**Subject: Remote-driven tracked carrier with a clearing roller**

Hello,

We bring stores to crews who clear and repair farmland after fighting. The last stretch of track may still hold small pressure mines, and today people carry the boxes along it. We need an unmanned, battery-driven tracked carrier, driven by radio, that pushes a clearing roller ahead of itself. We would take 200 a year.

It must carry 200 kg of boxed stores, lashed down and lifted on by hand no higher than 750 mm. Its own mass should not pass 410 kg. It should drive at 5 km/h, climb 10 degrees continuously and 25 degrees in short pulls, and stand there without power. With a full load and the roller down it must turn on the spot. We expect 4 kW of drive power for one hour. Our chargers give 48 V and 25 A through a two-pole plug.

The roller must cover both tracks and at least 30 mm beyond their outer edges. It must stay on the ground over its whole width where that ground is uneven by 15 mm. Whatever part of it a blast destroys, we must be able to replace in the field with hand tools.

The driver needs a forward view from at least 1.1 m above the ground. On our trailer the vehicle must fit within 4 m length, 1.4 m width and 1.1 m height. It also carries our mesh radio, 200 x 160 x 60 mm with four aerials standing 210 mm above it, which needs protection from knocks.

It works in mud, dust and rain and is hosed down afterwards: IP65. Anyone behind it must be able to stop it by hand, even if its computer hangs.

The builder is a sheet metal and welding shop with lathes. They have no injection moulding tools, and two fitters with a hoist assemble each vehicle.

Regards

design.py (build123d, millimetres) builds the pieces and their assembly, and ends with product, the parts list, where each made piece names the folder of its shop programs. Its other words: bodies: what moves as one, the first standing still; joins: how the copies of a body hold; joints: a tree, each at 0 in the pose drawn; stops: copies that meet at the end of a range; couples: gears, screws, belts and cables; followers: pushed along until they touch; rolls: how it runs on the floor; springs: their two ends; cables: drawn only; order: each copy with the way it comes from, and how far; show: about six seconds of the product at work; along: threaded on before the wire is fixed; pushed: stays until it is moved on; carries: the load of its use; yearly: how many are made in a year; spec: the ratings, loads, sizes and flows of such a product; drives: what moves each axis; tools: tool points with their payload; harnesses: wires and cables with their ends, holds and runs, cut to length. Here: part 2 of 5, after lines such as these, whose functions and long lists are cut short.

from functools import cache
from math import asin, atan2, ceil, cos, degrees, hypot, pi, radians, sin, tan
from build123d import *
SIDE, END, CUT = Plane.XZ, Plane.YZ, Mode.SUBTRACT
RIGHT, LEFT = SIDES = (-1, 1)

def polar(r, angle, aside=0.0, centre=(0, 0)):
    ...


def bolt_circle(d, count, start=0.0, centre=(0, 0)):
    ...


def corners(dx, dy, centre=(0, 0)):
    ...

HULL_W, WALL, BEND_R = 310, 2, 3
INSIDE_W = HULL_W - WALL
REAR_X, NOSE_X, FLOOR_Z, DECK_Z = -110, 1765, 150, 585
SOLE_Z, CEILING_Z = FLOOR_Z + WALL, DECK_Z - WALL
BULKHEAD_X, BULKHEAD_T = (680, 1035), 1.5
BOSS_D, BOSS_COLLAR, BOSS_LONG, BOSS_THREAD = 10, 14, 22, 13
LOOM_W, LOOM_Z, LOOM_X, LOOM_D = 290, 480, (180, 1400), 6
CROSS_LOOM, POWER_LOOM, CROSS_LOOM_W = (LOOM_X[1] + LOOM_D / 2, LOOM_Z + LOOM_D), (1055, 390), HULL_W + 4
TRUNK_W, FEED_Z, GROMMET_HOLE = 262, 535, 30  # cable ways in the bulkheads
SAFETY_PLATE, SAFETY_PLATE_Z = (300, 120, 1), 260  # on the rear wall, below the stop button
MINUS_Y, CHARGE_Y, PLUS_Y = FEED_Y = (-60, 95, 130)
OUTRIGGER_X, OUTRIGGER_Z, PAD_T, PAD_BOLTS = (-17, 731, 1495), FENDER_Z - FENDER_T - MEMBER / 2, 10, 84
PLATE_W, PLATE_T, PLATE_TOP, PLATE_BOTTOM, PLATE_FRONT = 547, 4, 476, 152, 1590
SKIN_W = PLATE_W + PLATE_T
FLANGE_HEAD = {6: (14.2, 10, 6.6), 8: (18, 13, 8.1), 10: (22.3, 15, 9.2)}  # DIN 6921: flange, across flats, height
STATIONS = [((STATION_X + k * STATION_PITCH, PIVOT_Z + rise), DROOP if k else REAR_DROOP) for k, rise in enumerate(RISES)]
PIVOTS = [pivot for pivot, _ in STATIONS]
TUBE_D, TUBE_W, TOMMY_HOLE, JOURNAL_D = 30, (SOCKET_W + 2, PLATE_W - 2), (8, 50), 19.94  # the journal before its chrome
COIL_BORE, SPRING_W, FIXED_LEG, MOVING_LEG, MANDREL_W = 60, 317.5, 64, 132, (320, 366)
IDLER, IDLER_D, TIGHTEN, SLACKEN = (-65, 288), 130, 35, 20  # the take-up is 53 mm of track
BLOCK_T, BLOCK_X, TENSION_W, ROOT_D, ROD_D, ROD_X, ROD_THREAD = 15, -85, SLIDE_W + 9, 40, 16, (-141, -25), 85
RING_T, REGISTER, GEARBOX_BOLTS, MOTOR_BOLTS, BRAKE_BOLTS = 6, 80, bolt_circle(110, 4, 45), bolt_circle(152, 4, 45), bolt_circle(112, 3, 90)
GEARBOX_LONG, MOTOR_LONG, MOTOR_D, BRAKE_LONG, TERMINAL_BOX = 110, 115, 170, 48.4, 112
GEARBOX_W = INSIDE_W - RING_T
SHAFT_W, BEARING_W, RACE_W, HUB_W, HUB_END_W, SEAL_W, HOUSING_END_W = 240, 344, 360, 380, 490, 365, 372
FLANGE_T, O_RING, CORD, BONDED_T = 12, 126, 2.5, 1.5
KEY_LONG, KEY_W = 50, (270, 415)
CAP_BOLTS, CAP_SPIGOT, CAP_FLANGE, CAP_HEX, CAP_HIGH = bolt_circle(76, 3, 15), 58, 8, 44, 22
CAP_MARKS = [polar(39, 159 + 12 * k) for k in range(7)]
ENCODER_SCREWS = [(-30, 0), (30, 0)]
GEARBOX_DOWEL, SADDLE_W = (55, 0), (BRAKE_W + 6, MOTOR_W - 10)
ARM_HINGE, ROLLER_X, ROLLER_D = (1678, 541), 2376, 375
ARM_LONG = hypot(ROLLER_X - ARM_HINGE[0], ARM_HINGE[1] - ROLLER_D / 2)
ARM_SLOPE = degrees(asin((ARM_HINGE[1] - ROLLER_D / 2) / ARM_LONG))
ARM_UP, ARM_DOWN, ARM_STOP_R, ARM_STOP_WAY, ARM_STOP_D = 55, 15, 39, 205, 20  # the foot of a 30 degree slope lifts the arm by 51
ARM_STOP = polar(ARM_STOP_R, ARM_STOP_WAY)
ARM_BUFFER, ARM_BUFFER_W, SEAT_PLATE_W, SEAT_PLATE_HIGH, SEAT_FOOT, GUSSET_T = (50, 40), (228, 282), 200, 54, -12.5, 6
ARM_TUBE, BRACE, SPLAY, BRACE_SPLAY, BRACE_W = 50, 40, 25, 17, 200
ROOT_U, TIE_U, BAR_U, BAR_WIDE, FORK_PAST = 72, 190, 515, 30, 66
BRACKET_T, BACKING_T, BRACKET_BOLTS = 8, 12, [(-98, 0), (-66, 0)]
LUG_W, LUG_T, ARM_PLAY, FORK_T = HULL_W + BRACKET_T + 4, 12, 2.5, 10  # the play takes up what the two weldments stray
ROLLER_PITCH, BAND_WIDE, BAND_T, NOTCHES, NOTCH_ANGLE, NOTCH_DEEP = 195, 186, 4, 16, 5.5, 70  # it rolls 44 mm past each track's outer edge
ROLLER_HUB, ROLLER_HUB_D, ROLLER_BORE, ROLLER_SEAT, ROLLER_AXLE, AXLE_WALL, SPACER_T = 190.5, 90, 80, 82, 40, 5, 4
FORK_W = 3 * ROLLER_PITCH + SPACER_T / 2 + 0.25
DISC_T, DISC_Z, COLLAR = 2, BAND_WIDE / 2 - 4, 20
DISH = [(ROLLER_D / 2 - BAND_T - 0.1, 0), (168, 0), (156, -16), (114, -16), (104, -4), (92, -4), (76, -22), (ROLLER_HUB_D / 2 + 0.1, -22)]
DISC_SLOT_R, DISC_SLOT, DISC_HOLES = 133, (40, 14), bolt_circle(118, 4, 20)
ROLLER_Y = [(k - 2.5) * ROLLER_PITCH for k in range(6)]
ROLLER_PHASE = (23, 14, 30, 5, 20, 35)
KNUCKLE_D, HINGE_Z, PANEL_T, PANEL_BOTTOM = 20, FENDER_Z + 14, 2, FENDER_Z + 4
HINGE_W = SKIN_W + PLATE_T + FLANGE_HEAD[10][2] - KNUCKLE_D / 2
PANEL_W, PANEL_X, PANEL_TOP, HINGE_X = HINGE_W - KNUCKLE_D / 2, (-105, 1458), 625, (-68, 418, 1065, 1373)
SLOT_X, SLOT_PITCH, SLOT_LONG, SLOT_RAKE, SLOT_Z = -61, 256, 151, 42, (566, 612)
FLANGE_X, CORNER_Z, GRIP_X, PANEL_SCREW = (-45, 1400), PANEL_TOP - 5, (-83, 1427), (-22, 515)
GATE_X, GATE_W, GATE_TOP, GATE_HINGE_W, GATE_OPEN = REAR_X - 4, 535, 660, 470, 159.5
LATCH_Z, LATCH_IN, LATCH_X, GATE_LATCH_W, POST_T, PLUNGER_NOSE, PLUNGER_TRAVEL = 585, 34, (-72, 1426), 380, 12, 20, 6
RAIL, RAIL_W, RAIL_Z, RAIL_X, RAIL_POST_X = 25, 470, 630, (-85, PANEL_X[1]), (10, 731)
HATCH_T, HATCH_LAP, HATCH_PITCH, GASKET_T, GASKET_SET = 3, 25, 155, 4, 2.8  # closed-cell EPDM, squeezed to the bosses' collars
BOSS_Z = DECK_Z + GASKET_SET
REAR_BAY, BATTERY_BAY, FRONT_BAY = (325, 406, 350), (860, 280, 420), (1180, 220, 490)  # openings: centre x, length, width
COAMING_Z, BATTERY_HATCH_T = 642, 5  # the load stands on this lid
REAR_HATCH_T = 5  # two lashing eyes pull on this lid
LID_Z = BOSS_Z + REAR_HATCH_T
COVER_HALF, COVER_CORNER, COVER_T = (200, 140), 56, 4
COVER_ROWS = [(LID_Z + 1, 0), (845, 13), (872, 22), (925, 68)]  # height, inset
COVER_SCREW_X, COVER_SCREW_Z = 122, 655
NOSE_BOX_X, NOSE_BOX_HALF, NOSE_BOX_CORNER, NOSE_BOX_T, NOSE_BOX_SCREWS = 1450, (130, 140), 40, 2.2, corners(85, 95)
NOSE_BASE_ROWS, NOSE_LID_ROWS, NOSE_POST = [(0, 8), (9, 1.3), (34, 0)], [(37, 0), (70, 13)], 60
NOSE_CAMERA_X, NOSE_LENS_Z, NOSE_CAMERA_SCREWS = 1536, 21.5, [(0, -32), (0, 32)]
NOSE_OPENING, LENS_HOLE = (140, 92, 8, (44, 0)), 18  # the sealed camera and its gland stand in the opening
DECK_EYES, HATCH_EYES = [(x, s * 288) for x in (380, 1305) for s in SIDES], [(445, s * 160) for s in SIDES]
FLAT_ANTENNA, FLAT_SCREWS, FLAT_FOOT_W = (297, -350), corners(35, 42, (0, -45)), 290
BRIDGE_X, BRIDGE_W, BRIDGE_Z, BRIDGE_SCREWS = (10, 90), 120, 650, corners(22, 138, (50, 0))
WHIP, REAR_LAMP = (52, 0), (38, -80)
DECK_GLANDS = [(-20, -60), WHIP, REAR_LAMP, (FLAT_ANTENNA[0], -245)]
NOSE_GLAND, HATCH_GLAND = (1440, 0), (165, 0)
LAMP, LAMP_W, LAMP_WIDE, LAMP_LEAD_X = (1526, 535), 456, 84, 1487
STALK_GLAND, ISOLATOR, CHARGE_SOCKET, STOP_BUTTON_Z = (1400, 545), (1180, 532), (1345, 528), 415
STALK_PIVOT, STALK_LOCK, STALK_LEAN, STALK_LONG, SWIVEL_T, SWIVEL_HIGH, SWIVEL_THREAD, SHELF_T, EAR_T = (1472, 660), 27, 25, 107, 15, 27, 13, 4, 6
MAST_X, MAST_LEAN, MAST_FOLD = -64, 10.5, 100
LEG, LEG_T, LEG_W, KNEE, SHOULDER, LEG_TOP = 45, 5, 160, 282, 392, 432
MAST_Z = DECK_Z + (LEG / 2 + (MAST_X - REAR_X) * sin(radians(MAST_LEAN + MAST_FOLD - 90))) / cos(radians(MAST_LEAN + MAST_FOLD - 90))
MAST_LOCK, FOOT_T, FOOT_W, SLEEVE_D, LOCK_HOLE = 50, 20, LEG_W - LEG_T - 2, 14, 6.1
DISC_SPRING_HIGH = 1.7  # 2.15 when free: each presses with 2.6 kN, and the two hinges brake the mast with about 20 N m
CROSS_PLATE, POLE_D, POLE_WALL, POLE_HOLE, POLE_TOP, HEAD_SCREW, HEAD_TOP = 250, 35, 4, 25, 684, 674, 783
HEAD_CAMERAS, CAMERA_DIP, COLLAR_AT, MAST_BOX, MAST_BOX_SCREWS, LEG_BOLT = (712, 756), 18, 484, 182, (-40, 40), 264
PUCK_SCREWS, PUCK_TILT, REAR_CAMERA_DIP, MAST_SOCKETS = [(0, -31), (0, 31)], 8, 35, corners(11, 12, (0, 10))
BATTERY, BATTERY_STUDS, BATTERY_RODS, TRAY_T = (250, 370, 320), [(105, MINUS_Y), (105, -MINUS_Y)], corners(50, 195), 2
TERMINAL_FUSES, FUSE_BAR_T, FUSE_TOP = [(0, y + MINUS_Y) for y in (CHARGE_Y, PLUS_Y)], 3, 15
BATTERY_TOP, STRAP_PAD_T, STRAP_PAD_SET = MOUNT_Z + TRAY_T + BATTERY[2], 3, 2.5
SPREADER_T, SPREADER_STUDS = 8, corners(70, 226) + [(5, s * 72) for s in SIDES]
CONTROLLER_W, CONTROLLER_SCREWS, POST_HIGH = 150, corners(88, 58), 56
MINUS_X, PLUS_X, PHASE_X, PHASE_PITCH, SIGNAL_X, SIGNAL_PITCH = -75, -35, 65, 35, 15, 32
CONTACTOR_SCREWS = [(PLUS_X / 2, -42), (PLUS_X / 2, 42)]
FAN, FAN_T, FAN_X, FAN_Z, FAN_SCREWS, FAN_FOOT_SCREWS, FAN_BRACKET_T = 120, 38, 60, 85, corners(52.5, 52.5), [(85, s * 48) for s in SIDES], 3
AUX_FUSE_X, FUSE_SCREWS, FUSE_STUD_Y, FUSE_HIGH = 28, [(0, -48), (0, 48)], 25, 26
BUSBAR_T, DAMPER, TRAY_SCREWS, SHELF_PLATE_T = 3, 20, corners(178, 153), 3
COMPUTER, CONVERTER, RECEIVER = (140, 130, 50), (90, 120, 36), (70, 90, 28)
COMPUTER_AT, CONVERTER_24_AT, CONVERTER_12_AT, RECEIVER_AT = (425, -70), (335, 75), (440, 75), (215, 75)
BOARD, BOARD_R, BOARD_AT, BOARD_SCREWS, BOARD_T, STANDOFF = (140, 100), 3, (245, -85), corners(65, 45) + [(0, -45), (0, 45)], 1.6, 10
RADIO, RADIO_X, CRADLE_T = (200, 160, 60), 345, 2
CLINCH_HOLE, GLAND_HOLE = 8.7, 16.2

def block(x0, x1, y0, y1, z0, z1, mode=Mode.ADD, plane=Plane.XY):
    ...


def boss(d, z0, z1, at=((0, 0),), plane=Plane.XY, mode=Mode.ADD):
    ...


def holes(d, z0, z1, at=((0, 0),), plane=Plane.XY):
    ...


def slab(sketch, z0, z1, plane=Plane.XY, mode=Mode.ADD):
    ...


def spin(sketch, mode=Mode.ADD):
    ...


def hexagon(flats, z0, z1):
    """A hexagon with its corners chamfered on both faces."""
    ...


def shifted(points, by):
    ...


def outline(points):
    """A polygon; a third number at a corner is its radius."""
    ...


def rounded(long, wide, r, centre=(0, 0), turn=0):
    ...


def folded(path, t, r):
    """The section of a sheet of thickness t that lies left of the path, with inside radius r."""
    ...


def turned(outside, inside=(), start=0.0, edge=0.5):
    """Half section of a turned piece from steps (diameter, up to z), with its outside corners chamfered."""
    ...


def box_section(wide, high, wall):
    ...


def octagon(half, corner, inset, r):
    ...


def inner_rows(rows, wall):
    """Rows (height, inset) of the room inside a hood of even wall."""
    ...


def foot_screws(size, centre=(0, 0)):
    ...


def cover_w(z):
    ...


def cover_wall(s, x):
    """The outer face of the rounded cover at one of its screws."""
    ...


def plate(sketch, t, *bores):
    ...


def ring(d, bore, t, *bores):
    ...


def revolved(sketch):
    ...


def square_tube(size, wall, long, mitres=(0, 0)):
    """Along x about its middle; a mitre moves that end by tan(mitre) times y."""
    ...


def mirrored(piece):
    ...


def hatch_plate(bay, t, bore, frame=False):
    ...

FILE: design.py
def make_drive_shaft():
    steps = [(29.97, GEARBOX_W), (36, BEARING_W), (30.01, HUB_W), (29.97, HUB_END_W), (28.6, HUB_END_W + 1.6), (29.97, HUB_END_W + 8), (28, PLATE_W - PAD_T), (25.01, SKIN_W)]
    with BuildPart() as part:
        spin(turned([(d, w - SHAFT_W) for d, w in steps]))  # k6 seats of a 6206, the seal race (trapped by the hub) and a 6005; DIN 471 groove
        for w in KEY_W:
            slab(rounded(KEY_LONG, 8, 4, (0, w - SHAFT_W), 90), 11, 16, END, CUT)  # DIN 6885 keyseat
    return part.part


def make_bearing_housing():
    seat, end = BEARING_W - HULL_W, HOUSING_END_W - HULL_W
    with BuildPart() as part:
        outside = [(REGISTER - 0.05, 0), (O_RING, 0.8 * CORD), (135, FLANGE_T), (78, end)]  # the O-ring lies outside the bolts, squeezed by 20%
        spin(turned(outside, [(54, seat), (62, seat + 16), (65, seat + 18.15), (62, end)], start=GEARBOX_W - 4 - HULL_W))  # 6206, DIN 472 groove
        holes(11, 0, FLANGE_T, GEARBOX_BOLTS)
    return part.part


def make_hub_cap():
    with BuildPart() as part:
        spin(turned([(CAP_SPIGOT, 0), (92, CAP_FLANGE), (52, CAP_HIGH)], [(47, 1), (40, 5), (0, CAP_HIGH)], start=-14))  # floating seat of a 6005
        with BuildSketch(Plane.XY.offset(CAP_FLANGE)):
            Circle(30)
            RegularPolygon(CAP_HEX / 2, 6, major_radius=False, rotation=45, mode=CUT)
        extrude(amount=CAP_HIGH, mode=CUT)
        holes(10, 0, CAP_FLANGE, CAP_BOLTS)
        holes(4, 0, CAP_FLANGE, CAP_MARKS)
    return part.part


def make_drive_key():
    with BuildPart() as part:
        slab(rounded(KEY_LONG, 8, 4, turn=90), 11, 18, END)
    return part.part


def make_shaft_seal():
    return revolved(outline([(31, 0), (31, 7), (17.5, 7), (17.5, 6), (19, 5), (17.5, 2), (19.5, 0.5), (21.5, 2), (21.5, 5), (29, 5), (29, 0)]))


def make_seal_race():
    return revolved(turned([(35, HUB_W - RACE_W)], [(30, HUB_W - RACE_W)], edge=0.3))


def make_housing_o_ring():
    with BuildPart() as part:
        Torus((O_RING + CORD) / 2, CORD / 2)
    return part.part


def make_bonded_seal():
    return ring(16, 10.7, BONDED_T)


def circlip(d, bore, t):
    with BuildPart() as part:
        add(ring(d, bore, t))
        block(-d, 0, -3, 3, 0, t, CUT)
    return part.part


def make_housing_circlip():
    return circlip(65, 55, 2)


def make_shaft_circlip():
    return circlip(37, 28.6, 1.5)


def make_gearbox_case():
    with BuildPart() as part:
        spin(turned([(MOTOR_D, 10 - GEARBOX_LONG), (124, -25), (130, 0)], [(110, 4 - GEARBOX_LONG), (96, -64), (50.1, -5), (REGISTER, 0)], start=-GEARBOX_LONG))
        holes(10, -23, 0, GEARBOX_BOLTS)
        holes(6.5, -8, 0, [GEARBOX_DOWEL])
        holes(9, -GEARBOX_LONG, 10 - GEARBOX_LONG, MOTOR_BOLTS)
    return part.part


def make_gearbox_output():
    with BuildPart() as part:
        spin(turned([(95, -64.1), (50, -5)], [(31, -70), (0, -63), (30, -5)], start=-100))
        block(0, 18.3, -4, 4, -63, 0, CUT)
    return part.part


def make_gearbox_input():
    with BuildPart() as part:
        spin(turned([(30.9, -70.1)], [(19, -78), (0, -70.1)], start=-106))
        block(0, 12.3, -3, 3, -106, -78, CUT)
    return part.part


def make_motor_stator():
    with BuildPart() as part:
        ribs = [(MOTOR_D - 8 * (k % 2), 20 + 5 * k - MOTOR_LONG) for k in range(16)]
        spin(turned(ribs + [(MOTOR_D, 0), (109.95, 3)], [(20.05, 12 - MOTOR_LONG), (140, -92), (101, -23), (140, -12), (20.05, 3)], start=-MOTOR_LONG, edge=0))
        block(-28, 28, 76, TERMINAL_BOX, -98, -18)
        holes(8, -16, 0, MOTOR_BOLTS)
        holes(6, -MOTOR_LONG, 12 - MOTOR_LONG, BRAKE_BOLTS)
    return part.part


def make_motor_rotor():
    tail = -MOTOR_LONG - BRAKE_LONG
    with BuildPart() as part:
        spin(turned([(8, tail + 15), (19, -MOTOR_LONG), (20, 12.1 - MOTOR_LONG), (28, -92), (100, -23), (28, -12.1), (20, 4), (19, 32)], start=tail - 9))
        block(0, 12, -3, 3, 9, 30)
        block(0, 12, -3, 3, -MOTOR_LONG - 20, -MOTOR_LONG - 2)
    return part.part


def make_brake_body():
    with BuildPart() as part:
        boss(140, -20, -11)  # the yoke of the hand release, whose lever is reached through the front hatch
        block(-70, 70, -70, -8, -20, -11, CUT)
        holes(120, -20, -11)
        boss(8, -160, -60, [(0, -15.5)], SIDE)
        boss(20, -180, -140, [(0, -15.5)], SIDE)
        spin(turned([(128, -9.2)], [(40, -9.2)], start=-BRAKE_LONG, edge=1))
        boss(10, -9.2, 0, BRAKE_BOLTS)
        holes(6.4, -BRAKE_LONG, 0, BRAKE_BOLTS)
        holes(4, -BRAKE_LONG, 10 - BRAKE_LONG, ENCODER_SCREWS)
    return part.part


def make_brake_disc():
    with BuildPart() as part:
        spin(turned([(34, -9.1), (96, -0.1)], [(19, -0.1)], start=-20, edge=0))
        block(0, 12.3, -3, 3, -20, 0, CUT)
    return part.part


def make_motor_encoder():
    with BuildPart() as part:
        slab(rounded(72, 14, 7), -3, 0)
        boss(46, -15, 0)
        holes(9, -11, 0)
        holes(4.5, -3, 0, ENCODER_SCREWS)
    return part.part


# ---- Roller arm and roller

def arm_inner_w(u):
    """The inner face of a side member."""
    return LUG_W + LUG_T + (u - ROOT_U) * tan(radians(SPLAY))


def make_arm_bracket():
    profile = outline([(-114, -19, 5), (-66, -19, 10), (-50, -38, 12), (-20, -38, 20), (22, -20, 18), (22, 22, 20), (-114, 19, 5)])
    return plate(profile, BRACKET_T, (13.5, BRACKET_BOLTS), (25, [(0, 0)]), (ARM_STOP_D + 0.2, [ARM_STOP]))


def make_arm_stop_pin():
    return ring(ARM_STOP_D, 0, LUG_W + LUG_T - HULL_W)


def make_arm_pin():
    neck = LUG_W + LUG_T + ARM_PLAY - HULL_W
    return revolved(turned([(24.93, neck), (44, neck + 5)], [(13, neck + 5)]))  # 25 H9/d9


def make_arm_bush():
    return revolved(turned([(38, 0), (30.04, LUG_T)], [(25.4, LUG_T)], start=HULL_W + BRACKET_T + ARM_PLAY - LUG_W, edge=0.3))  # free with its lug 1.8 degrees out of square


def make_arm_lug():
    """Its finger only keeps the arm from being thrown over."""
    a, r, half = ARM_STOP_WAY + ARM_SLOPE - ARM_UP, ARM_STOP_D / 2, ARM_TUBE / 2
    with BuildPart() as part:
        slab(outline([(TIE_U, -half), (TIE_U, half), (*polar(46, a, -r - 20), 8), (*polar(46, a, -r), 2), polar(10, a, -r), (0, -half)]), 0, LUG_T)
        boss(ARM_TUBE, 0, LUG_T)
        holes(30, 0, LUG_T)
    return part.part


def make_buffer_seat():
    wide = LUG_W - SEAT_PLATE_W
    return plate(rounded(wide, SEAT_PLATE_HIGH, 2, (wide / 2, 0)), PAD_T, (10, [(w - SEAT_PLATE_W, 0) for w in ARM_BUFFER_W]))


def make_buffer_gusset():
    return plate(outline([(0, 0, 2), (0, 32), (*polar(48, 90 + ARM_SLOPE + ARM_DOWN), 1)]), GUSSET_T)


def make_arm_buffer():
    """Four land on the nose when the roller drops into a hollow; the hanging arm squeezes them by 4 mm."""
    return revolved(turned([(10, 0), ARM_BUFFER], start=-28))


def make_arm_side_member():
    return square_tube(ARM_TUBE, 2.5, (BAR_U - ROOT_U) / cos(radians(SPLAY)), (SPLAY, SPLAY))


def make_arm_end_cap():
    return plate(rounded(ARM_TUBE / cos(radians(SPLAY)), ARM_TUBE, 5), 3, (4, [(0, -15)]))


def make_arm_tie():
    return square_tube(ARM_TUBE, 2.5, 2 * arm_inner_w(TIE_U + ARM_TUBE / 2), (-SPLAY, SPLAY))


def make_arm_brace():
    return square_tube(BRACE, 2, (BAR_U - TIE_U - ARM_TUBE) / cos(radians(BRACE_SPLAY)), (BRACE_SPLAY, BRACE_SPLAY))


def make_arm_cross_bar():
    with BuildPart() as part:
        slab(box_section(BAR_WIDE, ARM_TUBE, 2.5), -FORK_W, FORK_W, END)
    return part.part


def make_arm_lifting_eye():
    return plate(outline([(-36, 0), (36, 0), (28, 48, 22), (-28, 48, 22)]), BRACKET_T, (28, [(0, 23)]))


def make_roller_fork():
    with BuildPart() as part:
        slab(outline([(BAR_U - ARM_LONG, -25), (FORK_PAST, -25, 5), (FORK_PAST, 25, 5), (BAR_U - ARM_LONG, 25)]), 0, FORK_T)
        boss(62, 0, FORK_T)
        holes(ROLLER_AXLE + 0.4, 0, FORK_T)
    return part.part


def make_roller_axle():
    """The tube is bought quenched and tempered: one wheel on a stump takes the tracks' whole push."""
    end = FORK_W + FORK_T + COLLAR
    with BuildPart() as part:
        boss(ROLLER_AXLE, -end - 4, end + 4)
        holes(ROLLER_AXLE - 2 * AXLE_WALL, -end - 4, end + 4)
        holes(8.5, -30, 30, [(0, s * (end - COLLAR / 2)) for s in SIDES], END)
    return part.part


def make_axle_collar():
    with BuildPart() as part:
        spin(turned([(55, COLLAR)], [(ROLLER_AXLE + 0.4, COLLAR)]))
        holes(8.5, -30, 30, [(0, COLLAR / 2)], END)
    return part.part


def notch_angles(s):
    return [(k + 0.5 + s / 4) * 360 / NOTCHES for k in range(NOTCHES)]


def make_roller_band():
    with BuildPart() as part:
        boss(ROLLER_D, -BAND_WIDE / 2, BAND_WIDE / 2)
        holes(ROLLER_D - 2 * BAND_T, -BAND_WIDE / 2, BAND_WIDE / 2)
        for s in SIDES:
            with BuildSketch(Plane.XY.offset(s * BAND_WIDE / 2)):
                for a in notch_angles(s):
                    Polygon(*[polar(r, a + k * NOTCH_ANGLE / 2) for r, k in ((170, -1), (200, -1), (200, 1), (170, 1))], align=None)
            extrude(amount=-s * NOTCH_DEEP, mode=CUT)
    return part.part


def make_roller_disc():
    with BuildPart() as part:
        spin(folded(DISH, DISC_T, 4))
        with BuildSketch():
            with PolarLocations(DISC_SLOT_R, 8):
                RectangleRounded(DISC_SLOT[1], DISC_SLOT[0], 4)
        extrude(amount=-30, mode=CUT)
        holes(14, -30, 0, DISC_HOLES)
    return part.part


def make_roller_hub():
    half = ROLLER_HUB / 2
    return revolved(turned([(ROLLER_HUB_D, half)], [(ROLLER_SEAT, 31 - half), (ROLLER_BORE, half - 31), (ROLLER_SEAT, half)], start=-half))


def make_roller_bush():
    return revolved(turned([(ROLLER_SEAT + 0.2, 0), (ROLLER_HUB_D, SPACER_T)], [(ROLLER_AXLE + 0.5, SPACER_T)], start=-30))  # its flange is trapped


def make_roller_spacer():
    return ring(130, ROLLER_AXLE + 0.5, SPACER_T)


# ---- Deck

@cache
def make_right_drop_side():
    with BuildPart() as part:
        slab(folded([(25 - PANEL_W, PANEL_TOP), (-PANEL_W, PANEL_TOP), (-PANEL_W, PANEL_BOTTOM)], PANEL_T, PANEL_T), *PANEL_X, END)
        for span in zip(PANEL_X, FLANGE_X):
            block(*span, -PANEL_W, 25 - PANEL_W, CORNER_Z, PANEL_TOP, CUT)
        for x in (SLOT_X + k * SLOT_PITCH for k in range(6)):
            slot = outline([(x + SLOT_RAKE, SLOT_Z[0], 2), (x + SLOT_RAKE + SLOT_LONG, SLOT_Z[0], 2), (x + SLOT_LONG, SLOT_Z[1], 2), (x, SLOT_Z[1], 2)])
            slab(slot, PANEL_W - PANEL_T, PANEL_W, SIDE, CUT)
        holes(6.6, PANEL_W - PANEL_T, PANEL_W, [PANEL_SCREW], SIDE)
    return part.part


def make_left_drop_side():
    return mirrored(make_right_drop_side())


def make_tailgate():
    with BuildPart() as part:
        slab(folded([(GATE_X + 18, GATE_TOP), (GATE_X, GATE_TOP), (GATE_X, HINGE_Z - 5)], PANEL_T, PANEL_T), -GATE_W, GATE_W, SIDE)
        for k, high in enumerate((44, 120, 120, 44)):  # with the gate down, a palm strikes the stop button through a deep slot
            slab(rounded(190, high, 6, ((k - 1.5) * SLOT_PITCH, GATE_TOP - 20 - high / 2)), GATE_X, GATE_X + PANEL_T, END, CUT)
    return part.part


def make_tailgate_edge():
    """It tapers where the open gate lies on the mudguard."""
    return plate(outline([(0, 22), (0, 152), (-4, 152), (-16, 130, 10), (-16, 62, 10), (-3, 22)]), PANEL_T, (6, [(-8, 75)]))


def make_drop_side_grip():
    return plate(folded([(20, -14), (20, 0), (-20, 0), (-20, -14)], PANEL_T, PANEL_T), 8)


def make_hinge_knuckle():
    return revolved(turned([(KNUCKLE_D, 21.5)], [(6.3, 21.5)], start=-21.5))


def make_latch_tab():
    with BuildPart() as part:
        slab(rounded(LATCH_IN + 14, 22, 2, (LATCH_IN / 2 - 7, 0)), 0, 3)
        slab(rounded(9, 6.8, 3.4, turn=90), 0, 3, mode=CUT)  # the slot takes up what the welds stray
    return part.part


def make_rear_hatch():
    with BuildPart() as part:
        add(hatch_plate(REAR_BAY, REAR_HATCH_T, 7))
        holes(11, 0, REAR_HATCH_T, HATCH_EYES)
        holes(GLAND_HOLE, 0, REAR_HATCH_T, [HATCH_GLAND])
        holes(CLINCH_HOLE, 0, REAR_HATCH_T, foot_screws(RADIO, (RADIO_X, 0)))
    return part.part


def make_battery_hatch():
    return hatch_plate(BATTERY_BAY, BATTERY_HATCH_T, 7)


def make_front_hatch():
    return hatch_plate(FRONT_BAY, HATCH_T, 7)


def make_rear_gasket():
    return hatch_plate(REAR_BAY, GASKET_T, BOSS_COLLAR + 1, frame=True)


def make_battery_gasket():
    return hatch_plate(BATTERY_BAY, GASKET_T, BOSS_COLLAR + 1, frame=True)


def make_front_gasket():
    return hatch_plate(FRONT_BAY, GASKET_T, BOSS_COLLAR + 1, frame=True)


def hood(half, corner, rows, r, blend=0):
    """A solid with eight sides, lofted through rows (height, inset)."""
    with BuildPart(mode=Mode.PRIVATE) as part:
        loft([Pos(Z=z) * octagon(half, corner, inset, r) for z, inset in rows], ruled=True)
        if blend:
            fillet([e for e in part.edges() if e.bounding_box().size.Z < 0.01 and e.center().Z > rows[0][0] + 1], blend)
    return part.part


def make_rounded_cover():
    with BuildPart() as part:
        add(hood(COVER_HALF, COVER_CORNER, COVER_ROWS, 24, 16))
        add(hood(COVER_HALF, COVER_CORNER, inner_rows(COVER_ROWS, COVER_T), 24 - COVER_T, 16 - COVER_T), mode=CUT)
        for x, s in corners(COVER_SCREW_X, 1):
            holes(7, -COVER_T - 1, 1, plane=cover_wall(s, x))
    return part.part


def make_cover_cradle():
    top = COVER_SCREW_Z + 14
    a, b = cover_w(LID_Z) - COVER_T - 0.02, cover_w(top) - COVER_T - 0.02
    with BuildPart() as part:
        slab(folded([(-b, top), (-a, LID_Z), (a, LID_Z), (b, top)], CRADLE_T, 3), -COVER_SCREW_X - 12, COVER_SCREW_X + 12, END)
        holes(7, LID_Z, LID_Z + CRADLE_T, foot_screws(RADIO, (RADIO_X - REAR_BAY[0], 0)))
        for x, s in corners(COVER_SCREW_X, 1):
            holes(CLINCH_HOLE, -COVER_T - 3, 0, plane=cover_wall(s, x))
    return part.part


def nose_hood(rows, wall):
    return hood(NOSE_BOX_HALF, NOSE_BOX_CORNER, inner_rows(rows, wall), 8 - wall, 5 - wall)


def nose_tub(wall):
    """All that lies so far inside the housing's outside."""
    return Rot(X=180) * nose_hood([(-z, inset) for z, inset in NOSE_BASE_ROWS[::-1]], wall)


def make_nose_housing():
    with BuildPart() as part:
        add(nose_tub(0))
        add(nose_tub(NOSE_BOX_T), mode=CUT)
        holes(LENS_HOLE, NOSE_BOX_HALF[0] - 8, NOSE_BOX_HALF[0], [(0, NOSE_LENS_Z)], END)
        slab(rounded(*NOSE_OPENING), 0, NOSE_BOX_T, mode=CUT)
        holes(7, 0, NOSE_BOX_T, NOSE_BOX_SCREWS)
    return part.part


def nose_dome(wall):
    """All that lies so far under the lid's outside; a dimple takes each screw's head."""
    floor, top = 2 * NOSE_BOX_T + NOSE_POST - wall, NOSE_LID_ROWS[-1][0]
    r = 8 + wall * tan(radians(22.5))
    dimple = revolved(outline([(0, floor), (r, floor), (r + top - floor, top), (0, top)]))
    with BuildPart(mode=Mode.PRIVATE) as part:
        add(nose_hood(NOSE_LID_ROWS, wall))
        add([Pos(x, y) * dimple for x, y in NOSE_BOX_SCREWS], mode=CUT)
    return part.part


def make_nose_lid():
    with BuildPart() as part:
        add(nose_dome(0))
        add(nose_dome(NOSE_BOX_T), mode=CUT)
        holes(7, NOSE_POST, NOSE_LID_ROWS[-1][0], NOSE_BOX_SCREWS)
    return part.part


def make_nose_post():
    with BuildPart() as part:
        hexagon(10, 0, NOSE_POST)
        boss(6, -10, 0)
        holes(6, NOSE_POST - 12, NOSE_POST)
    return part.part


def make_antenna_bridge():
    with BuildPart() as part:
        w, z = BRIDGE_W, BRIDGE_Z - 2
        slab(folded([(-w - 32, BOSS_Z), (-w, BOSS_Z), (-w, z), (w, z), (w, BOSS_Z), (w + 32, BOSS_Z)], 2, 2), *BRIDGE_X, END)
        holes(7, BOSS_Z, BOSS_Z + 2, BRIDGE_SCREWS)
        holes(GLAND_HOLE, z, BRIDGE_Z, [WHIP, REAR_LAMP])
    return part.part


def make_stalk_swivel():
    way = 90 - STALK_LEAN
    with BuildPart() as part:
        slab(outline([(-38, -11, 8), (9, -11, 6), polar(SWIVEL_HIGH, way, -10), polar(SWIVEL_HIGH, way, 10), (-8, 11, 4), (-38, 11, 8)]), -SWIVEL_T / 2, SWIVEL_T / 2)
        holes(6, -SWIVEL_T, SWIVEL_T, [(0, 0), (-STALK_LOCK, 0)])
        holes(8, SWIVEL_HIGH - SWIVEL_THREAD, SWIVEL_HIGH, plane=Plane((0, 0, 0), z_dir=(*polar(1, way), 0)))
    return part.part


def make_camera_stalk():
    return revolved(turned([(8, -3), (6.2, 0), (12, 9), (18, 64), (11, 74), (17, STALK_LONG - 13), (12, STALK_LONG - 9), (7.7, STALK_LONG - 6), (10, STALK_LONG + 10)], start=-11))


# ---- Mast

@cache
def make_right_mast_leg():
    drop, lean, half = MAST_Z - DECK_Z, radians(MAST_LEAN), LEG / 2
    heel = [(x, -(drop + x * sin(lean)) / cos(lean)) for x in (8, half)]
    with BuildPart() as part:
        w = POLE_D / 2 + LEG_T
        slab(folded([(-w, LEG_TOP), (-w, SHOULDER), (-LEG_W, KNEE), (-LEG_W, -60)], LEG_T, 6), -half, half, END)
        slab(outline([(-half, -14), *heel, (half, -61), (-half, -61)]), 0, LEG_W, SIDE, CUT)  # the heel stands on the deck, and is dressed until both plungers drop in
        ear = 90 - MAST_FOLD  # its hole locks the folded mast
        slab(rounded(MAST_LOCK + 24, 24, 12, polar(MAST_LOCK / 2, ear), ear), LEG_W - LEG_T, LEG_W, SIDE)
        holes(SLEEVE_D, 0, LEG_W, plane=SIDE)
        holes(LOCK_HOLE, 0, LEG_W, [(0, MAST_LOCK), polar(MAST_LOCK, ear)], SIDE)
    return part.part


def make_left_mast_leg():
    with BuildPart() as part:
        add(mirrored(make_right_mast_leg()))
        holes(6.6, -LEG_W, 0, [(0, MAST_BOX + z) for z in MAST_BOX_SCREWS] + [(0, LEG_BOLT)], SIDE)
    return part.part


def make_mast_sleeve():
    long = LEG_W + DISC_SPRING_HIGH - FOOT_W
    return revolved(turned([(36, LEG_W - LEG_T - FOOT_W), (SLEEVE_D - 0.06, long)], [(10.2, long)], edge=0.3))  # its flange is the friction face


def make_mast_spring():
    return revolved(outline([(14, 0), (14, 1.5), (7.1, DISC_SPRING_HIGH), (7.1, DISC_SPRING_HIGH - 1.5)]))


def make_mast_plate():
    return plate(rounded(60, 2 * (LEG_W - LEG_T), 4), LEG_T, (POLE_HOLE, [(0, 0)]))


def make_mast_pole():
    with BuildPart() as part:
        boss(POLE_D, CROSS_PLATE, POLE_TOP)
        holes(POLE_D - 2 * POLE_WALL, CROSS_PLATE, POLE_TOP)
        holes(4, -POLE_D, POLE_D, [(0, HEAD_SCREW)], SIDE)
    return part.part


def head_camera(z):
    return Plane((0, 0, z), (0, 1, 0), (cos(radians(CAMERA_DIP)), 0, -sin(radians(CAMERA_DIP))))


PUCK_SEAT = Plane(Pos(Z=HEAD_TOP) * Rot(0, PUCK_TILT, 0))


def make_mast_head():
    with BuildPart() as part:
        boss(44, HEAD_SCREW - 12, HEAD_TOP - 4)
        boss(76, -5, 0, plane=PUCK_SEAT)
        boss(48, -10, -4, plane=PUCK_SEAT)
        for z in HEAD_CAMERAS:
            boss(27, 0, 62, plane=head_camera(z))
        boss(11, -23, 23, [(0, HEAD_SCREW)], SIDE)
        holes(POLE_D + 0.3, HEAD_SCREW - 12, POLE_TOP)
        holes(31, POLE_TOP, HEAD_TOP - 11)
        holes(14, -14, 0, plane=PUCK_SEAT)
        for z in HEAD_CAMERAS:
            holes(22.2, 26, 62, plane=head_camera(z))
            holes(16, 0, 26, plane=head_camera(z))
        holes(4.5, -23, 23, [(0, HEAD_SCREW)], SIDE)
        holes(4.5, -5, 0, PUCK_SCREWS, PUCK_SEAT)
    return part.part


def make_camera_collar():
    with BuildPart() as part:
        boss(46, -12, 12)
        block(18, 38, -9, 9, -9, 9)
        boss(20, 0, 32, plane=SIDE)
        holes(POLE_D + 0.1, -12, 12)
        block(0, 38, -1, 1, -12, 12, CUT)
        holes(5.5, -9, 9, [(30, 0)], SIDE)
        holes(6, 22, 32, plane=SIDE)  # M5 heat-set insert
    return part.part


# ---- Inside

def make_battery_strap():
    return plate(rounded(30, 414, 6), 5, (7, [(0, y) for _, y in BATTERY_RODS[::2]]))


def make_strap_pad():
    return plate(rounded(30, BATTERY[1] - 20, 3), STRAP_PAD_T)


def spreader_taps():
    controllers = [p for s in SIDES for p in shifted(CONTROLLER_SCREWS, (0, s * CONTROLLER_W))]
    return controllers + CONTACTOR_SCREWS + shifted(FUSE_SCREWS, (AUX_FUSE_X, 0))


def make_heat_spreader():
    """Bedded on the hull's floor in thermal paste."""
    return plate(rounded(210, 476, 10), SPREADER_T, (8, SPREADER_STUDS), (5, spreader_taps() + FAN_FOOT_SCREWS), (6, [(MINUS_X, 0)]))


def make_spreader_stud():
    return revolved(turned([(7.5, 1), (6, 20)], edge=0))


def make_fan_bracket():
    """Its slots guard the fan's intake."""
    back = FAN_X - FAN_BRACKET_T
    with BuildPart() as part:
        slab(folded([(back, FAN_Z + FAN / 2 + 2), (back, 0), (back + 42, 0)], FAN_BRACKET_T, FAN_BRACKET_T), -FAN / 2 - 2, FAN / 2 + 2, SIDE)
        holes(5.4, back, FAN_X, shifted(FAN_SCREWS, (0, FAN_Z)), END)
        holes(5.5, 0, FAN_BRACKET_T, FAN_FOOT_SCREWS)
        for z in range(-49, 50, 14):
            slab(rounded(2 * round((57 ** 2 - z ** 2) ** 0.5), 10, 5, (0, FAN_Z + z)), back, FAN_X, END, CUT)
    return part.part


def make_busbar():
    return plate(rounded(20, 2 * CONTROLLER_W + 26, 4), BUSBAR_T, (9, [(0, k * CONTROLLER_W) for k in (-1, 0, 1)]))


def tray_nuts():
    units = ((COMPUTER, COMPUTER_AT), (CONVERTER, CONVERTER_24_AT), (CONVERTER, CONVERTER_12_AT), (RECEIVER, RECEIVER_AT))
    return [p for size, at in units for p in foot_screws(size, at)]


def make_electronics_tray():
    centre = (REAR_BAY[0], 0)
    return plate(rounded(380, 330, 10, centre), SHELF_PLATE_T, (7, shifted(TRAY_SCREWS, centre)), (5.4, tray_nuts()), (4.2, shifted(BOARD_SCREWS, BOARD_AT)))


def make_control_board():
    return plate(rounded(*BOARD, BOARD_R), BOARD_T, (3.2, BOARD_SCREWS))


# ---- Bought units

def make_battery():
    long, wide, high = BATTERY
    with BuildPart() as part:
        slab(rounded(long, wide, 10), 0, high)
        fillet(part.edges().filter_by(Plane.XY), 4)
        for s in SIDES:
            slab(rounded(64, 26, 6, (0, s * 150)), high - 25, high, mode=CUT)  # grips
        boss(22, high, high + 6, BATTERY_STUDS)
        boss(8, high, high + 20, BATTERY_STUDS)
    return part.part


def finned_case(size, screws, bore, fins=5):
    long, wide, high = size
    with BuildPart(mode=Mode.PRIVATE) as part:
        slab(rounded(long, wide, 4), 0, 4)
        slab(rounded(long, wide - 28, 4), 4, high)
        holes(bore, 0, 4, screws)
        for k in range(fins):
            for s in SIDES:
                z = 8 + k * (high - 10) / fins
                block(-long / 2, long / 2, s * (wide / 2 - 17), s * wide / 2, z, z + 2, CUT)
    return part.part


def make_motor_controller():
    posts = [(MINUS_X, 0), (PLUS_X, 0)] + [(PHASE_X, k * PHASE_PITCH) for k in (-1, 0, 1)]
    with BuildPart() as part:
        add(finned_case((190, 130, 50), CONTROLLER_SCREWS, 5.5))
        boss(20, 50, POST_HIGH, posts)
        boss(8, POST_HIGH, POST_HIGH + 16, posts)
        boss(15, 50, POST_HIGH, [(SIGNAL_X, k * SIGNAL_PITCH) for k in (-1, 0, 1)])  # M12 sockets
    return part.part


def make_contactor():
    studs = [(PLUS_X, 0), (0, 0)]
    with BuildPart() as part:
        slab(rounded(98, 20, 10, (PLUS_X / 2, 0), 90), 0, 4)
        boss(62, 0, POST_HIGH - 4, [(PLUS_X / 2, 0)])
        boss(18, 0, POST_HIGH, studs)
        boss(8, 0, POST_HIGH + 16, studs)
        holes(5.5, 0, 4, CONTACTOR_SCREWS)
    return part.part


def make_negative_post():
    with BuildPart() as part:
        hexagon(27, 0, POST_HIGH)
        boss(6, -7, 0)
        boss(8, POST_HIGH, POST_HIGH + 16)
    return part.part


def make_auxiliary_fuse():
    with BuildPart() as part:
        slab(rounded(24, 110, 5), 0, 4)
        slab(rounded(24, 76, 4), 4, FUSE_HIGH)
        block(-8, 8, -11, 11, FUSE_HIGH, FUSE_HIGH + 8)
        boss(8, FUSE_HIGH, FUSE_HIGH + 14, [(0, s * FUSE_STUD_Y) for s in SIDES])
        holes(5.5, 0, 4, FUSE_SCREWS)
    return part.part


def make_main_fuse():
    """An insulated bar on the battery's plus stud, with a cube fuse for the charger and one for the load."""
    reach = TERMINAL_FUSES[-1][1]
    with BuildPart() as part:
        slab(rounded(24, reach + 26, 4, (0, reach / 2)), 0, FUSE_BAR_T)
        for at in TERMINAL_FUSES:
            slab(rounded(20, 22, 2, at), FUSE_BAR_T, FUSE_TOP)
        boss(8, FUSE_TOP, FUSE_TOP + 14, TERMINAL_FUSES)
        holes(8.5, 0, FUSE_BAR_T)
    return part.part


def make_fan():
    with BuildPart() as part:
        slab(rounded(FAN, FAN, 6), 0, FAN_T)
        holes(FAN - 4, 0, FAN_T)
        holes(4.3, 0, FAN_T, FAN_SCREWS)
        boss(54, 3, FAN_T)
        for k in range(5):
            block(20, FAN / 2 - 6, -18, 18, -1, 1, plane=Plane(Pos(Z=18) * Rot(Z=72 * k) * Rot(X=40)))
        for turn in (45, 135):
            slab(rounded(FAN + 4, 5, 2.5, turn=turn), FAN_T - 4, FAN_T)
    return part.part


def make_charge_socket():
    return revolved(turned([(19, -14), (22, 0), (28, 3), (24, 6), (28, 22)], start=-24))


def make_isolator():
    with BuildPart() as part:
        slab(rounded(68, 50, 8), -36, -WALL)
        boss(22, -WALL, 14)
        boss(8, -50, -36, [(s * 18, 0) for s in SIDES])
    return part.part


def make_isolator_key():
    with BuildPart() as part:
        boss(18, 14, 24)
        slab(rounded(48, 10, 5), 22, 40)
    return part.part


def make_terminal_cap():
    return revolved(turned([(18, 19)], [(14.6, 17.5), (0, 19)], start=1))


def make_stop_button():
    with BuildPart() as part:
        spin(outline([(0, -14), (11, -14), (11, 0), (14.7, 0), (14.7, 11), (9, 11), (9, 20), (20, 20), (20, 36, 6), (0, 39)]))
    return part.part


def make_stop_contacts():
    with BuildPart() as part:
        slab(rounded(30, 38, 3), -47, -14)
    return part.part


def make_computer():
    with BuildPart() as part:
        add(finned_case(COMPUTER, foot_screws(COMPUTER), 4.5))
        block(20, 42, -49, 49, COMPUTER[2], COMPUTER[2] + 3)  # five RJ45 sockets
        block(-42, -28, -35, 35, COMPUTER[2], COMPUTER[2] + 3)  # supply and CAN sockets
    return part.part


def converter():
    with BuildPart() as part:
        add(finned_case(CONVERTER, foot_screws(CONVERTER), 4.5))
        for s in SIDES:
            block(-8, 8, s * 22, s * 38, CONVERTER[2], CONVERTER[2] + 3)  # input and output sockets
    return part.part


def make_converter_24_v():
    return converter()


def make_converter_12_v():
    return converter()


def make_control_receiver():
    with BuildPart() as part:
        add(finned_case(RECEIVER, foot_screws(RECEIVER), 4.5, 0))
        boss(9, 0, RECEIVER[2] + 3, [(-20, 0)])  # SMA socket
        block(12, 22, -8, 8, 0, RECEIVER[2] + 3)
    return part.part

def make_data_radio():
    with BuildPart() as part:
        add(finned_case(RADIO, foot_screws(RADIO), 6.6))
        boss(22, RADIO[2], RADIO[2] + 30, corners(45, 40, (15, 0)))
        boss(13, RADIO[2], RADIO[2] + 210, corners(45, 40, (15, 0)))
        boss(15, RADIO[2], RADIO[2] + 3, [(-80, 0)])  # M12 socket
    return part.part


def make_flat_antenna():
    with BuildPart() as part:
        slab(rounded(146, 260, 5), 0, 30)
        fillet(part.edges().group_by(Axis.Z)[-1], 2)
        holes(6.6, 0, 30, FLAT_SCREWS)
        holes(12, 6, 30, FLAT_SCREWS)
    return part.part


def make_whip_antenna():
    return revolved(outline([(0, -12), (8, -12), (8, 0), (30, 0), (30, 7), (20, 22), (13, 25), (12, 70), (8, 76), (7, 140), (2, 160), (1.5, 330), (3, 332), (3, 337), (0, 337)]))


def make_rear_lamp():
    with BuildPart() as part:
        spin(turned([(16, 0), (28, 6), (14, 60)], start=-12))
        head = Plane((0, 0, 77), (0, 1, 0), (-cos(radians(35)), 0, -sin(radians(35))))
        slab(rounded(50, 38, 5), -18, 14, head)
        slab(rounded(54, 42, 6), 14, 20, head)
    return part.part


def make_headlamp():
    with BuildPart() as part:
        slab(outline([(-48, -38, 6), (-4, -48, 20), (48, -46), (48, 46), (-4, 48, 20), (-48, 38, 6)]), -LAMP_WIDE / 2, LAMP_WIDE / 2)
        slab(rounded(100, LAMP_WIDE + 6, 12), 46, 58, END)
        slab(rounded(84, LAMP_WIDE - 10, 8), 55, 58, END, CUT)
        holes(28, 50, 56, corners(20, 18), END)
        for k in range(-3, 4):
            block(-48, -30, -50, 50, 10 * k - 2.5, 10 * k + 2.5, CUT)
        for s in SIDES:
            holes(8, s * (LAMP_WIDE / 2 - 16), s * LAMP_WIDE / 2)
    return part.part


def make_nose_camera():
    with BuildPart() as part:
        slab(rounded(30, 80, 6), 0, 6)
        slab(rounded(50, 44, 5), 0, 42)
        boss(24, 25, 38, [(0, NOSE_LENS_Z)], END)
        holes(6.6, 0, 6, NOSE_CAMERA_SCREWS)
    return part.part


def make_stalk_camera():
    with BuildPart() as part:
        block(-18, 18, -32, 32, 0, 58)
        fillet(part.edges(), 6)
        boss(28, 18, 23, [(-12, 38)], END)
        holes(10, 0, 12)
    return part.part


def make_mast_camera():
    return revolved(turned([(22, 62), (25, 73)], [(0, 70), (19, 73)], start=26))


def make_rear_camera():
    with BuildPart() as part:
        block(-76, -14, -23, 23, -4, 38)
        fillet(part.edges().filter_by(Axis.X), 6)
        slab(rounded(50, 46, 7, (0, 17)), -80, -68, END)
        holes(28, -80, -77, [(0, 17)], END)
        slab(rounded(40, 22, 11, (-9, 0)), 0, 5)
        holes(5.5, 0, 5)
    return part.part


def make_navigation_antenna():
    with BuildPart() as part:
        spin(outline([(0, 0), (48, 0, 2), (48, 13), (46, 14), (41, 38, 7), (0, 40)]))
        holes(4, 0, 9, PUCK_SCREWS)
    return part.part


def make_mast_box():
    with BuildPart() as part:
        slab(rounded(48, 108, 6), 0, 60, SIDE)
        boss(15, 60, 64, [(0, -34)], SIDE)  # M12 socket
        boss(11, 60, 64, MAST_SOCKETS, SIDE)  # M8 sockets
        holes(6, 0, 10, [(0, z) for z in MAST_BOX_SCREWS], SIDE)
    return part.part


def make_plunger_body():
    with BuildPart() as part:
        hexagon(14, 0, 7)
        boss(12, -PLUNGER_NOSE, 0)
        holes(6.05, -PLUNGER_NOSE, 7)
        holes(8.5, -14, -12 + PLUNGER_TRAVEL)
    return part.part


def make_plunger_pin():
    tip = -PLUNGER_NOSE - PLUNGER_TRAVEL
    return revolved(outline([(0, tip), (2.4, tip), (3, tip + 0.6), (3, -14), (4.2, -14), (4.2, -12), (3, -12), (3, 7), (7, 7), (7, 20), (12.5, 24), (12.5, 31, 3), (0, 31)]))


def make_cable_gland(cable=6):
    with BuildPart() as part:
        hexagon(19, 0, 5.5)
        hexagon(19, 8, 18)
        spin(outline([(0, -9), (8, -9), (8, 23, 4), (0, 23)]))
        holes(cable, 12, 23)
        holes(10, -9, 12)
    return part.part


def make_breather():
    with BuildPart() as part:
        hexagon(19, 0, 8)
        boss(16, -9, 0)
        holes(8, -9, 4)
    return part.part


def make_safety_plate():
    """Glued on, so that it needs no hole in the tub"""
    long, wide, t = SAFETY_PLATE
    return plate(rounded(long, wide, 6), t)


def make_grommet():
    return revolved(turned([(33, 0), (GROMMET_HOLE, BULKHEAD_T), (34, BULKHEAD_T + 2)], [(24, BULKHEAD_T + 2)], start=-2, edge=0.6))


def make_mast_grommet():
    return revolved(turned([(31, 0), (POLE_HOLE, LEG_T), (POLE_HOLE + 2, LEG_T + 2)], [(20, LEG_T + 2)], start=-2, edge=0))


def make_tray_damper():
    return revolved(turned([(6, 0), (DAMPER, DAMPER)], [(0, DAMPER - 10), (6, DAMPER)], start=-18, edge=0))


def make_lashing_eye():
    with BuildPart() as part:
        spin(turned([(10, 0), (25, 8)], start=-17))
        with Locations(Pos(Z=24) * Rot(90, 0, 0)):
            Torus(17.5, 5)
    return part.part


# ---- Standard parts

HEXAGONS = {5: (8, 3.5, 4.7), 6: (10, 4, 5.2), 8: (13, 5.3, 6.8), 10: (16, 6.4, 8.4), 12: (18, 7.5, 10.8), 16: (24, 10, 14.8)}  # across flats, head, nut
BEARINGS = {"6205": (25, 52, 15), "6206": (30, 62, 16), "6005": (25, 47, 12)}


@cache
def make_screw(kind, d, long):
    with BuildPart() as part:
        spin(outline([(0, -long), (0.4 * d, -long), (d / 2, 0.1 * d - long), (d / 2, 0), (0, 0)]))
        if kind == "ISO4017":
            hexagon(HEXAGONS[d][0], 0, HEXAGONS[d][1])
        elif kind == "DIN6921":
            flange, flats, high = FLANGE_HEAD[d]
            spin(outline([(0, 0), (flange / 2, 0), (flange / 2, 0.15 * d), (0.45 * flats, 0.35 * d), (0, 0.35 * d)]))
            hexagon(flats, 0.1, high)
        elif kind != "ROD":
            head = {"ISO4762": [(0, 0), (0.75 * d + 0.5, 0), (0.75 * d + 0.5, d, 0.1 * d), (0, d)],
                    "ISO7380": [(0, 0), (0.875 * d, 0), (0.875 * d, 0.12 * d), (0.68 * d, 0.38 * d), (0.38 * d, 0.55 * d), (0, 0.55 * d)],
                    "ISO10642": [(0, -1.12 * d), (1.12 * d, 0), (0, 0)]}[kind]
            spin(outline(head))
            slab(outline(bolt_circle(0.72 * d, 6)), head[-1][1] - 0.4 * d, head[-1][1], mode=CUT)
    return part.part


@cache
def make_nut(d, flats, high, collar=0):
    with BuildPart() as part:
        hexagon(flats, 0, high)
        if collar:
            spin(outline([(0, high), (0.47 * flats, high), (0.4 * flats, high + collar), (0, high + collar)]))
        holes(d, 0, high + collar)
    return part.part


def make_lock_nut(d):
    return make_nut(d, HEXAGONS[d][0], HEXAGONS[d][2], 0.3 * d)


def make_clinch_nut():
    return revolved(turned([(CLINCH_HOLE, 0), (11, 4)], [(6, 4)], start=-0.9, edge=0))


def make_small_clinch_nut():
    return revolved(turned([(5.4, 0), (7.9, 2)], [(4, 2)], start=-0.9, edge=0))


def make_blind_clinch_nut():
    return revolved(turned([(CLINCH_HOLE, 0), (11, 4), (7.8, 14.3)], [(6, 11), (0, 14.3)], start=-0.9, edge=0))


def make_insert():
    return revolved(turned([(6, 0)], [(5, 0)], start=-8, edge=0))


def make_inner_ring(size):
    bore, d, wide = BEARINGS[size]
    return ring(bore + 0.32 * (d - bore), bore, wide)


def make_outer_ring(size):
    bore, d, wide = BEARINGS[size]
    return revolved(turned([(d, wide)], [(bore + 0.32 * (d - bore) + 0.1, wide)], edge=0.3))


# ---- Where the copies lie; of a pair, the right one comes first

HOME, FLIP = Location(), Rot(X=180)
ARM = Pos(ARM_HINGE[0], 0, ARM_HINGE[1]) * Rot(Y=ARM_SLOPE)
BUFFER_SEAT = ARM * Pos(TIE_U, 0, SEAT_FOOT) * Rot(Y=-ARM_SLOPE - ARM_DOWN) * Pos(Z=SEAT_PLATE_HIGH / 2)
MAST = Pos(MAST_X, 0, MAST_Z) * Rot(Y=-MAST_LEAN)
STALK = Pos(STALK_PIVOT[0], -RAIL_W, STALK_PIVOT[1]) * Rot(Y=STALK_LEAN) * Pos(Z=SWIVEL_HIGH)
SPREADER = Pos(FRONT_BAY[0], 0, SOLE_Z + SPREADER_T)
FAN_SEAT = SPREADER * Plane((FAN_X, 0, FAN_Z), (0, 1, 0), (1, 0, 0)).location
MINUS_STUD, PLUS_STUD = (Pos(BATTERY_BAY[0] + x, y, BATTERY_TOP + 6) for x, y in BATTERY_STUDS)
COVER = Pos(X=REAR_BAY[0])
CAMERA_COLLAR = MAST * Pos(Z=COLLAR_AT)


def outboard(s, point, w, turn=0):
    """At a point of the side view, with z pointing out of side s and y up."""
    return Plane((point[0], s * w, point[1]), (-s, 0, 0), (0, s, 0)).location * Rot(Z=turn)


def inboard(s, point, w, turn=0):
    return outboard(-s, point, -w, turn)


def lengthwise(x, y, z, way=1):
    return Plane((x, y, z), (0, way, 0), (way, 0, 0)).location


def upright(s, w, t, point=(0, 0), turn=0):
    """For a plate drawn as seen from the right, that lies from w to w + t."""
    return Pos(point[0], w + t if s == LEFT else -w, point[1]) * Rot(X=90) * Rot(Z=turn)


def both(points, *ws, facing=outboard):
    return [facing(s, p, w) for s in SIDES for p in points for w in ws]


def both_upright(w, t, point=(0, 0)):
    return [upright(s, w, t, point) for s in SIDES]


def level(points, z, turn=HOME):
    return [Pos(x, y, z) * turn for x, y in points]


def splayed(u, y, angle):
    return ARM * Pos(u, y) * Rot(Z=angle) * (FLIP if angle < 0 else HOME)


def on_tension_rods(x, way=1):
    return [lengthwise(IDLER[0] + x, s * TENSION_W, IDLER[1], way) for s in SIDES]


def at_tube_ends(past):
    return [place for s in SIDES for p in PIVOTS for place in (outboard(s, p, TUBE_W[0] - past), inboard(s, p, TUBE_W[1] + past))]


def at_latches(back, t):
    """For a plate so far behind each plunger's shoulder, with its x toward the flap."""
    return [latch * (Pos(Z=-back - t) if way > 0 else Pos(Z=-back) * Rot(Y=180)) for latch, way in zip(LATCHES, (-1, 1, 1, -1, 1, -1))]


HINGES = [lengthwise(x, s * HINGE_W, HINGE_Z) for s in SIDES for x in HINGE_X] + both([(GATE_X - KNUCKLE_D / 2, HINGE_Z)], GATE_HINGE_W)
LATCHES = [lengthwise(x, s * (PANEL_W - PANEL_T - LATCH_IN), LATCH_Z, way) for s in SIDES for x, way in zip(LATCH_X, (1, -1))]
LATCHES += both([(GATE_X + PANEL_T + LATCH_IN, LATCH_Z)], GATE_LATCH_W, facing=inboard)
PLUNGERS = LATCHES + [MAST * inboard(s, (0, MAST_LOCK), FOOT_W - FOOT_T) for s in SIDES]
COILS = {s: [outboard(s, pivot, SPRING_W, -s * droop) for pivot, droop in STATIONS] for s in SIDES}
LAMP_PIVOTS = [place * end * Pos(Z=LAMP_WIDE / 2 + 3) for place in both([LAMP], LAMP_W) for end in (HOME, FLIP)]
ROLLERS = [Pos(ROLLER_X, y, ROLLER_D / 2) * Rot(X=90) * Rot(Z=phase) for y, phase in zip(ROLLER_Y, ROLLER_PHASE)]
COLLARS = [ARM * place for place in both([(ARM_LONG, 0)], FORK_W + FORK_T)]
CROSS_BOLTS = [ARM * lengthwise(ARM_LONG, s * (FORK_W + FORK_T + COLLAR / 2), 0, -1) for s in SIDES]
GLANDS = level(DECK_GLANDS, DECK_Z) + both([(LAMP_LEAD_X, LAMP[1])], HULL_W) + [outboard(RIGHT, STALK_GLAND, HULL_W), Pos(*NOSE_GLAND, CEILING_Z) * FLIP]
STOP_BUTTON, BREATHER = (lengthwise(REAR_X, s * SLOT_PITCH / 2, STOP_BUTTON_Z, -1) for s in SIDES)
COVER_SCREWS = [COVER * cover_wall(s, x).location for x, s in corners(COVER_SCREW_X, 1)]
LID_SCREWS = level(shifted(NOSE_BOX_SCREWS, (NOSE_BOX_X, 0)), BOSS_Z + 2 * NOSE_BOX_T + NOSE_POST)
RODS = shifted(BATTERY_RODS, (BATTERY_BAY[0], 0))
STRAPS = [(x, 0) for x, _ in RODS[:2]]
DAMPERS = shifted(TRAY_SCREWS, (REAR_BAY[0], 0))
BUSBAR_STUDS = [(x, k * CONTROLLER_W) for x in (MINUS_X, PLUS_X) for k in (-1, 0, 1)]
PHASE_STUDS = [(PHASE_X, s * CONTROLLER_W + k * PHASE_PITCH) for s in SIDES for k in (-1, 0, 1)]
FUSE_STUDS = [(AUX_FUSE_X, s * FUSE_STUD_Y) for s in SIDES]
FEEDS = [lengthwise(BULKHEAD_X[1] + BULKHEAD_T, y, FEED_Z) for y in FEED_Y]

PLACES = {
    "Hull floor": [HOME], "Hull deck": [HOME], "Right hull side": [upright(RIGHT, INSIDE_W, WALL)], "Left hull side": [upright(LEFT, INSIDE_W, WALL)],
    "Rear bulkhead": [lengthwise(BULKHEAD_X[0], 0, 0)], "Front bulkhead": [lengthwise(BULKHEAD_X[1], 0, 0)],
    "Loom rod": [lengthwise(LOOM_X[0], s * LOOM_W, LOOM_Z) for s in SIDES], "Cross loom rod": [inboard(RIGHT, at, CROSS_LOOM_W) for at in (CROSS_LOOM, POWER_LOOM)],
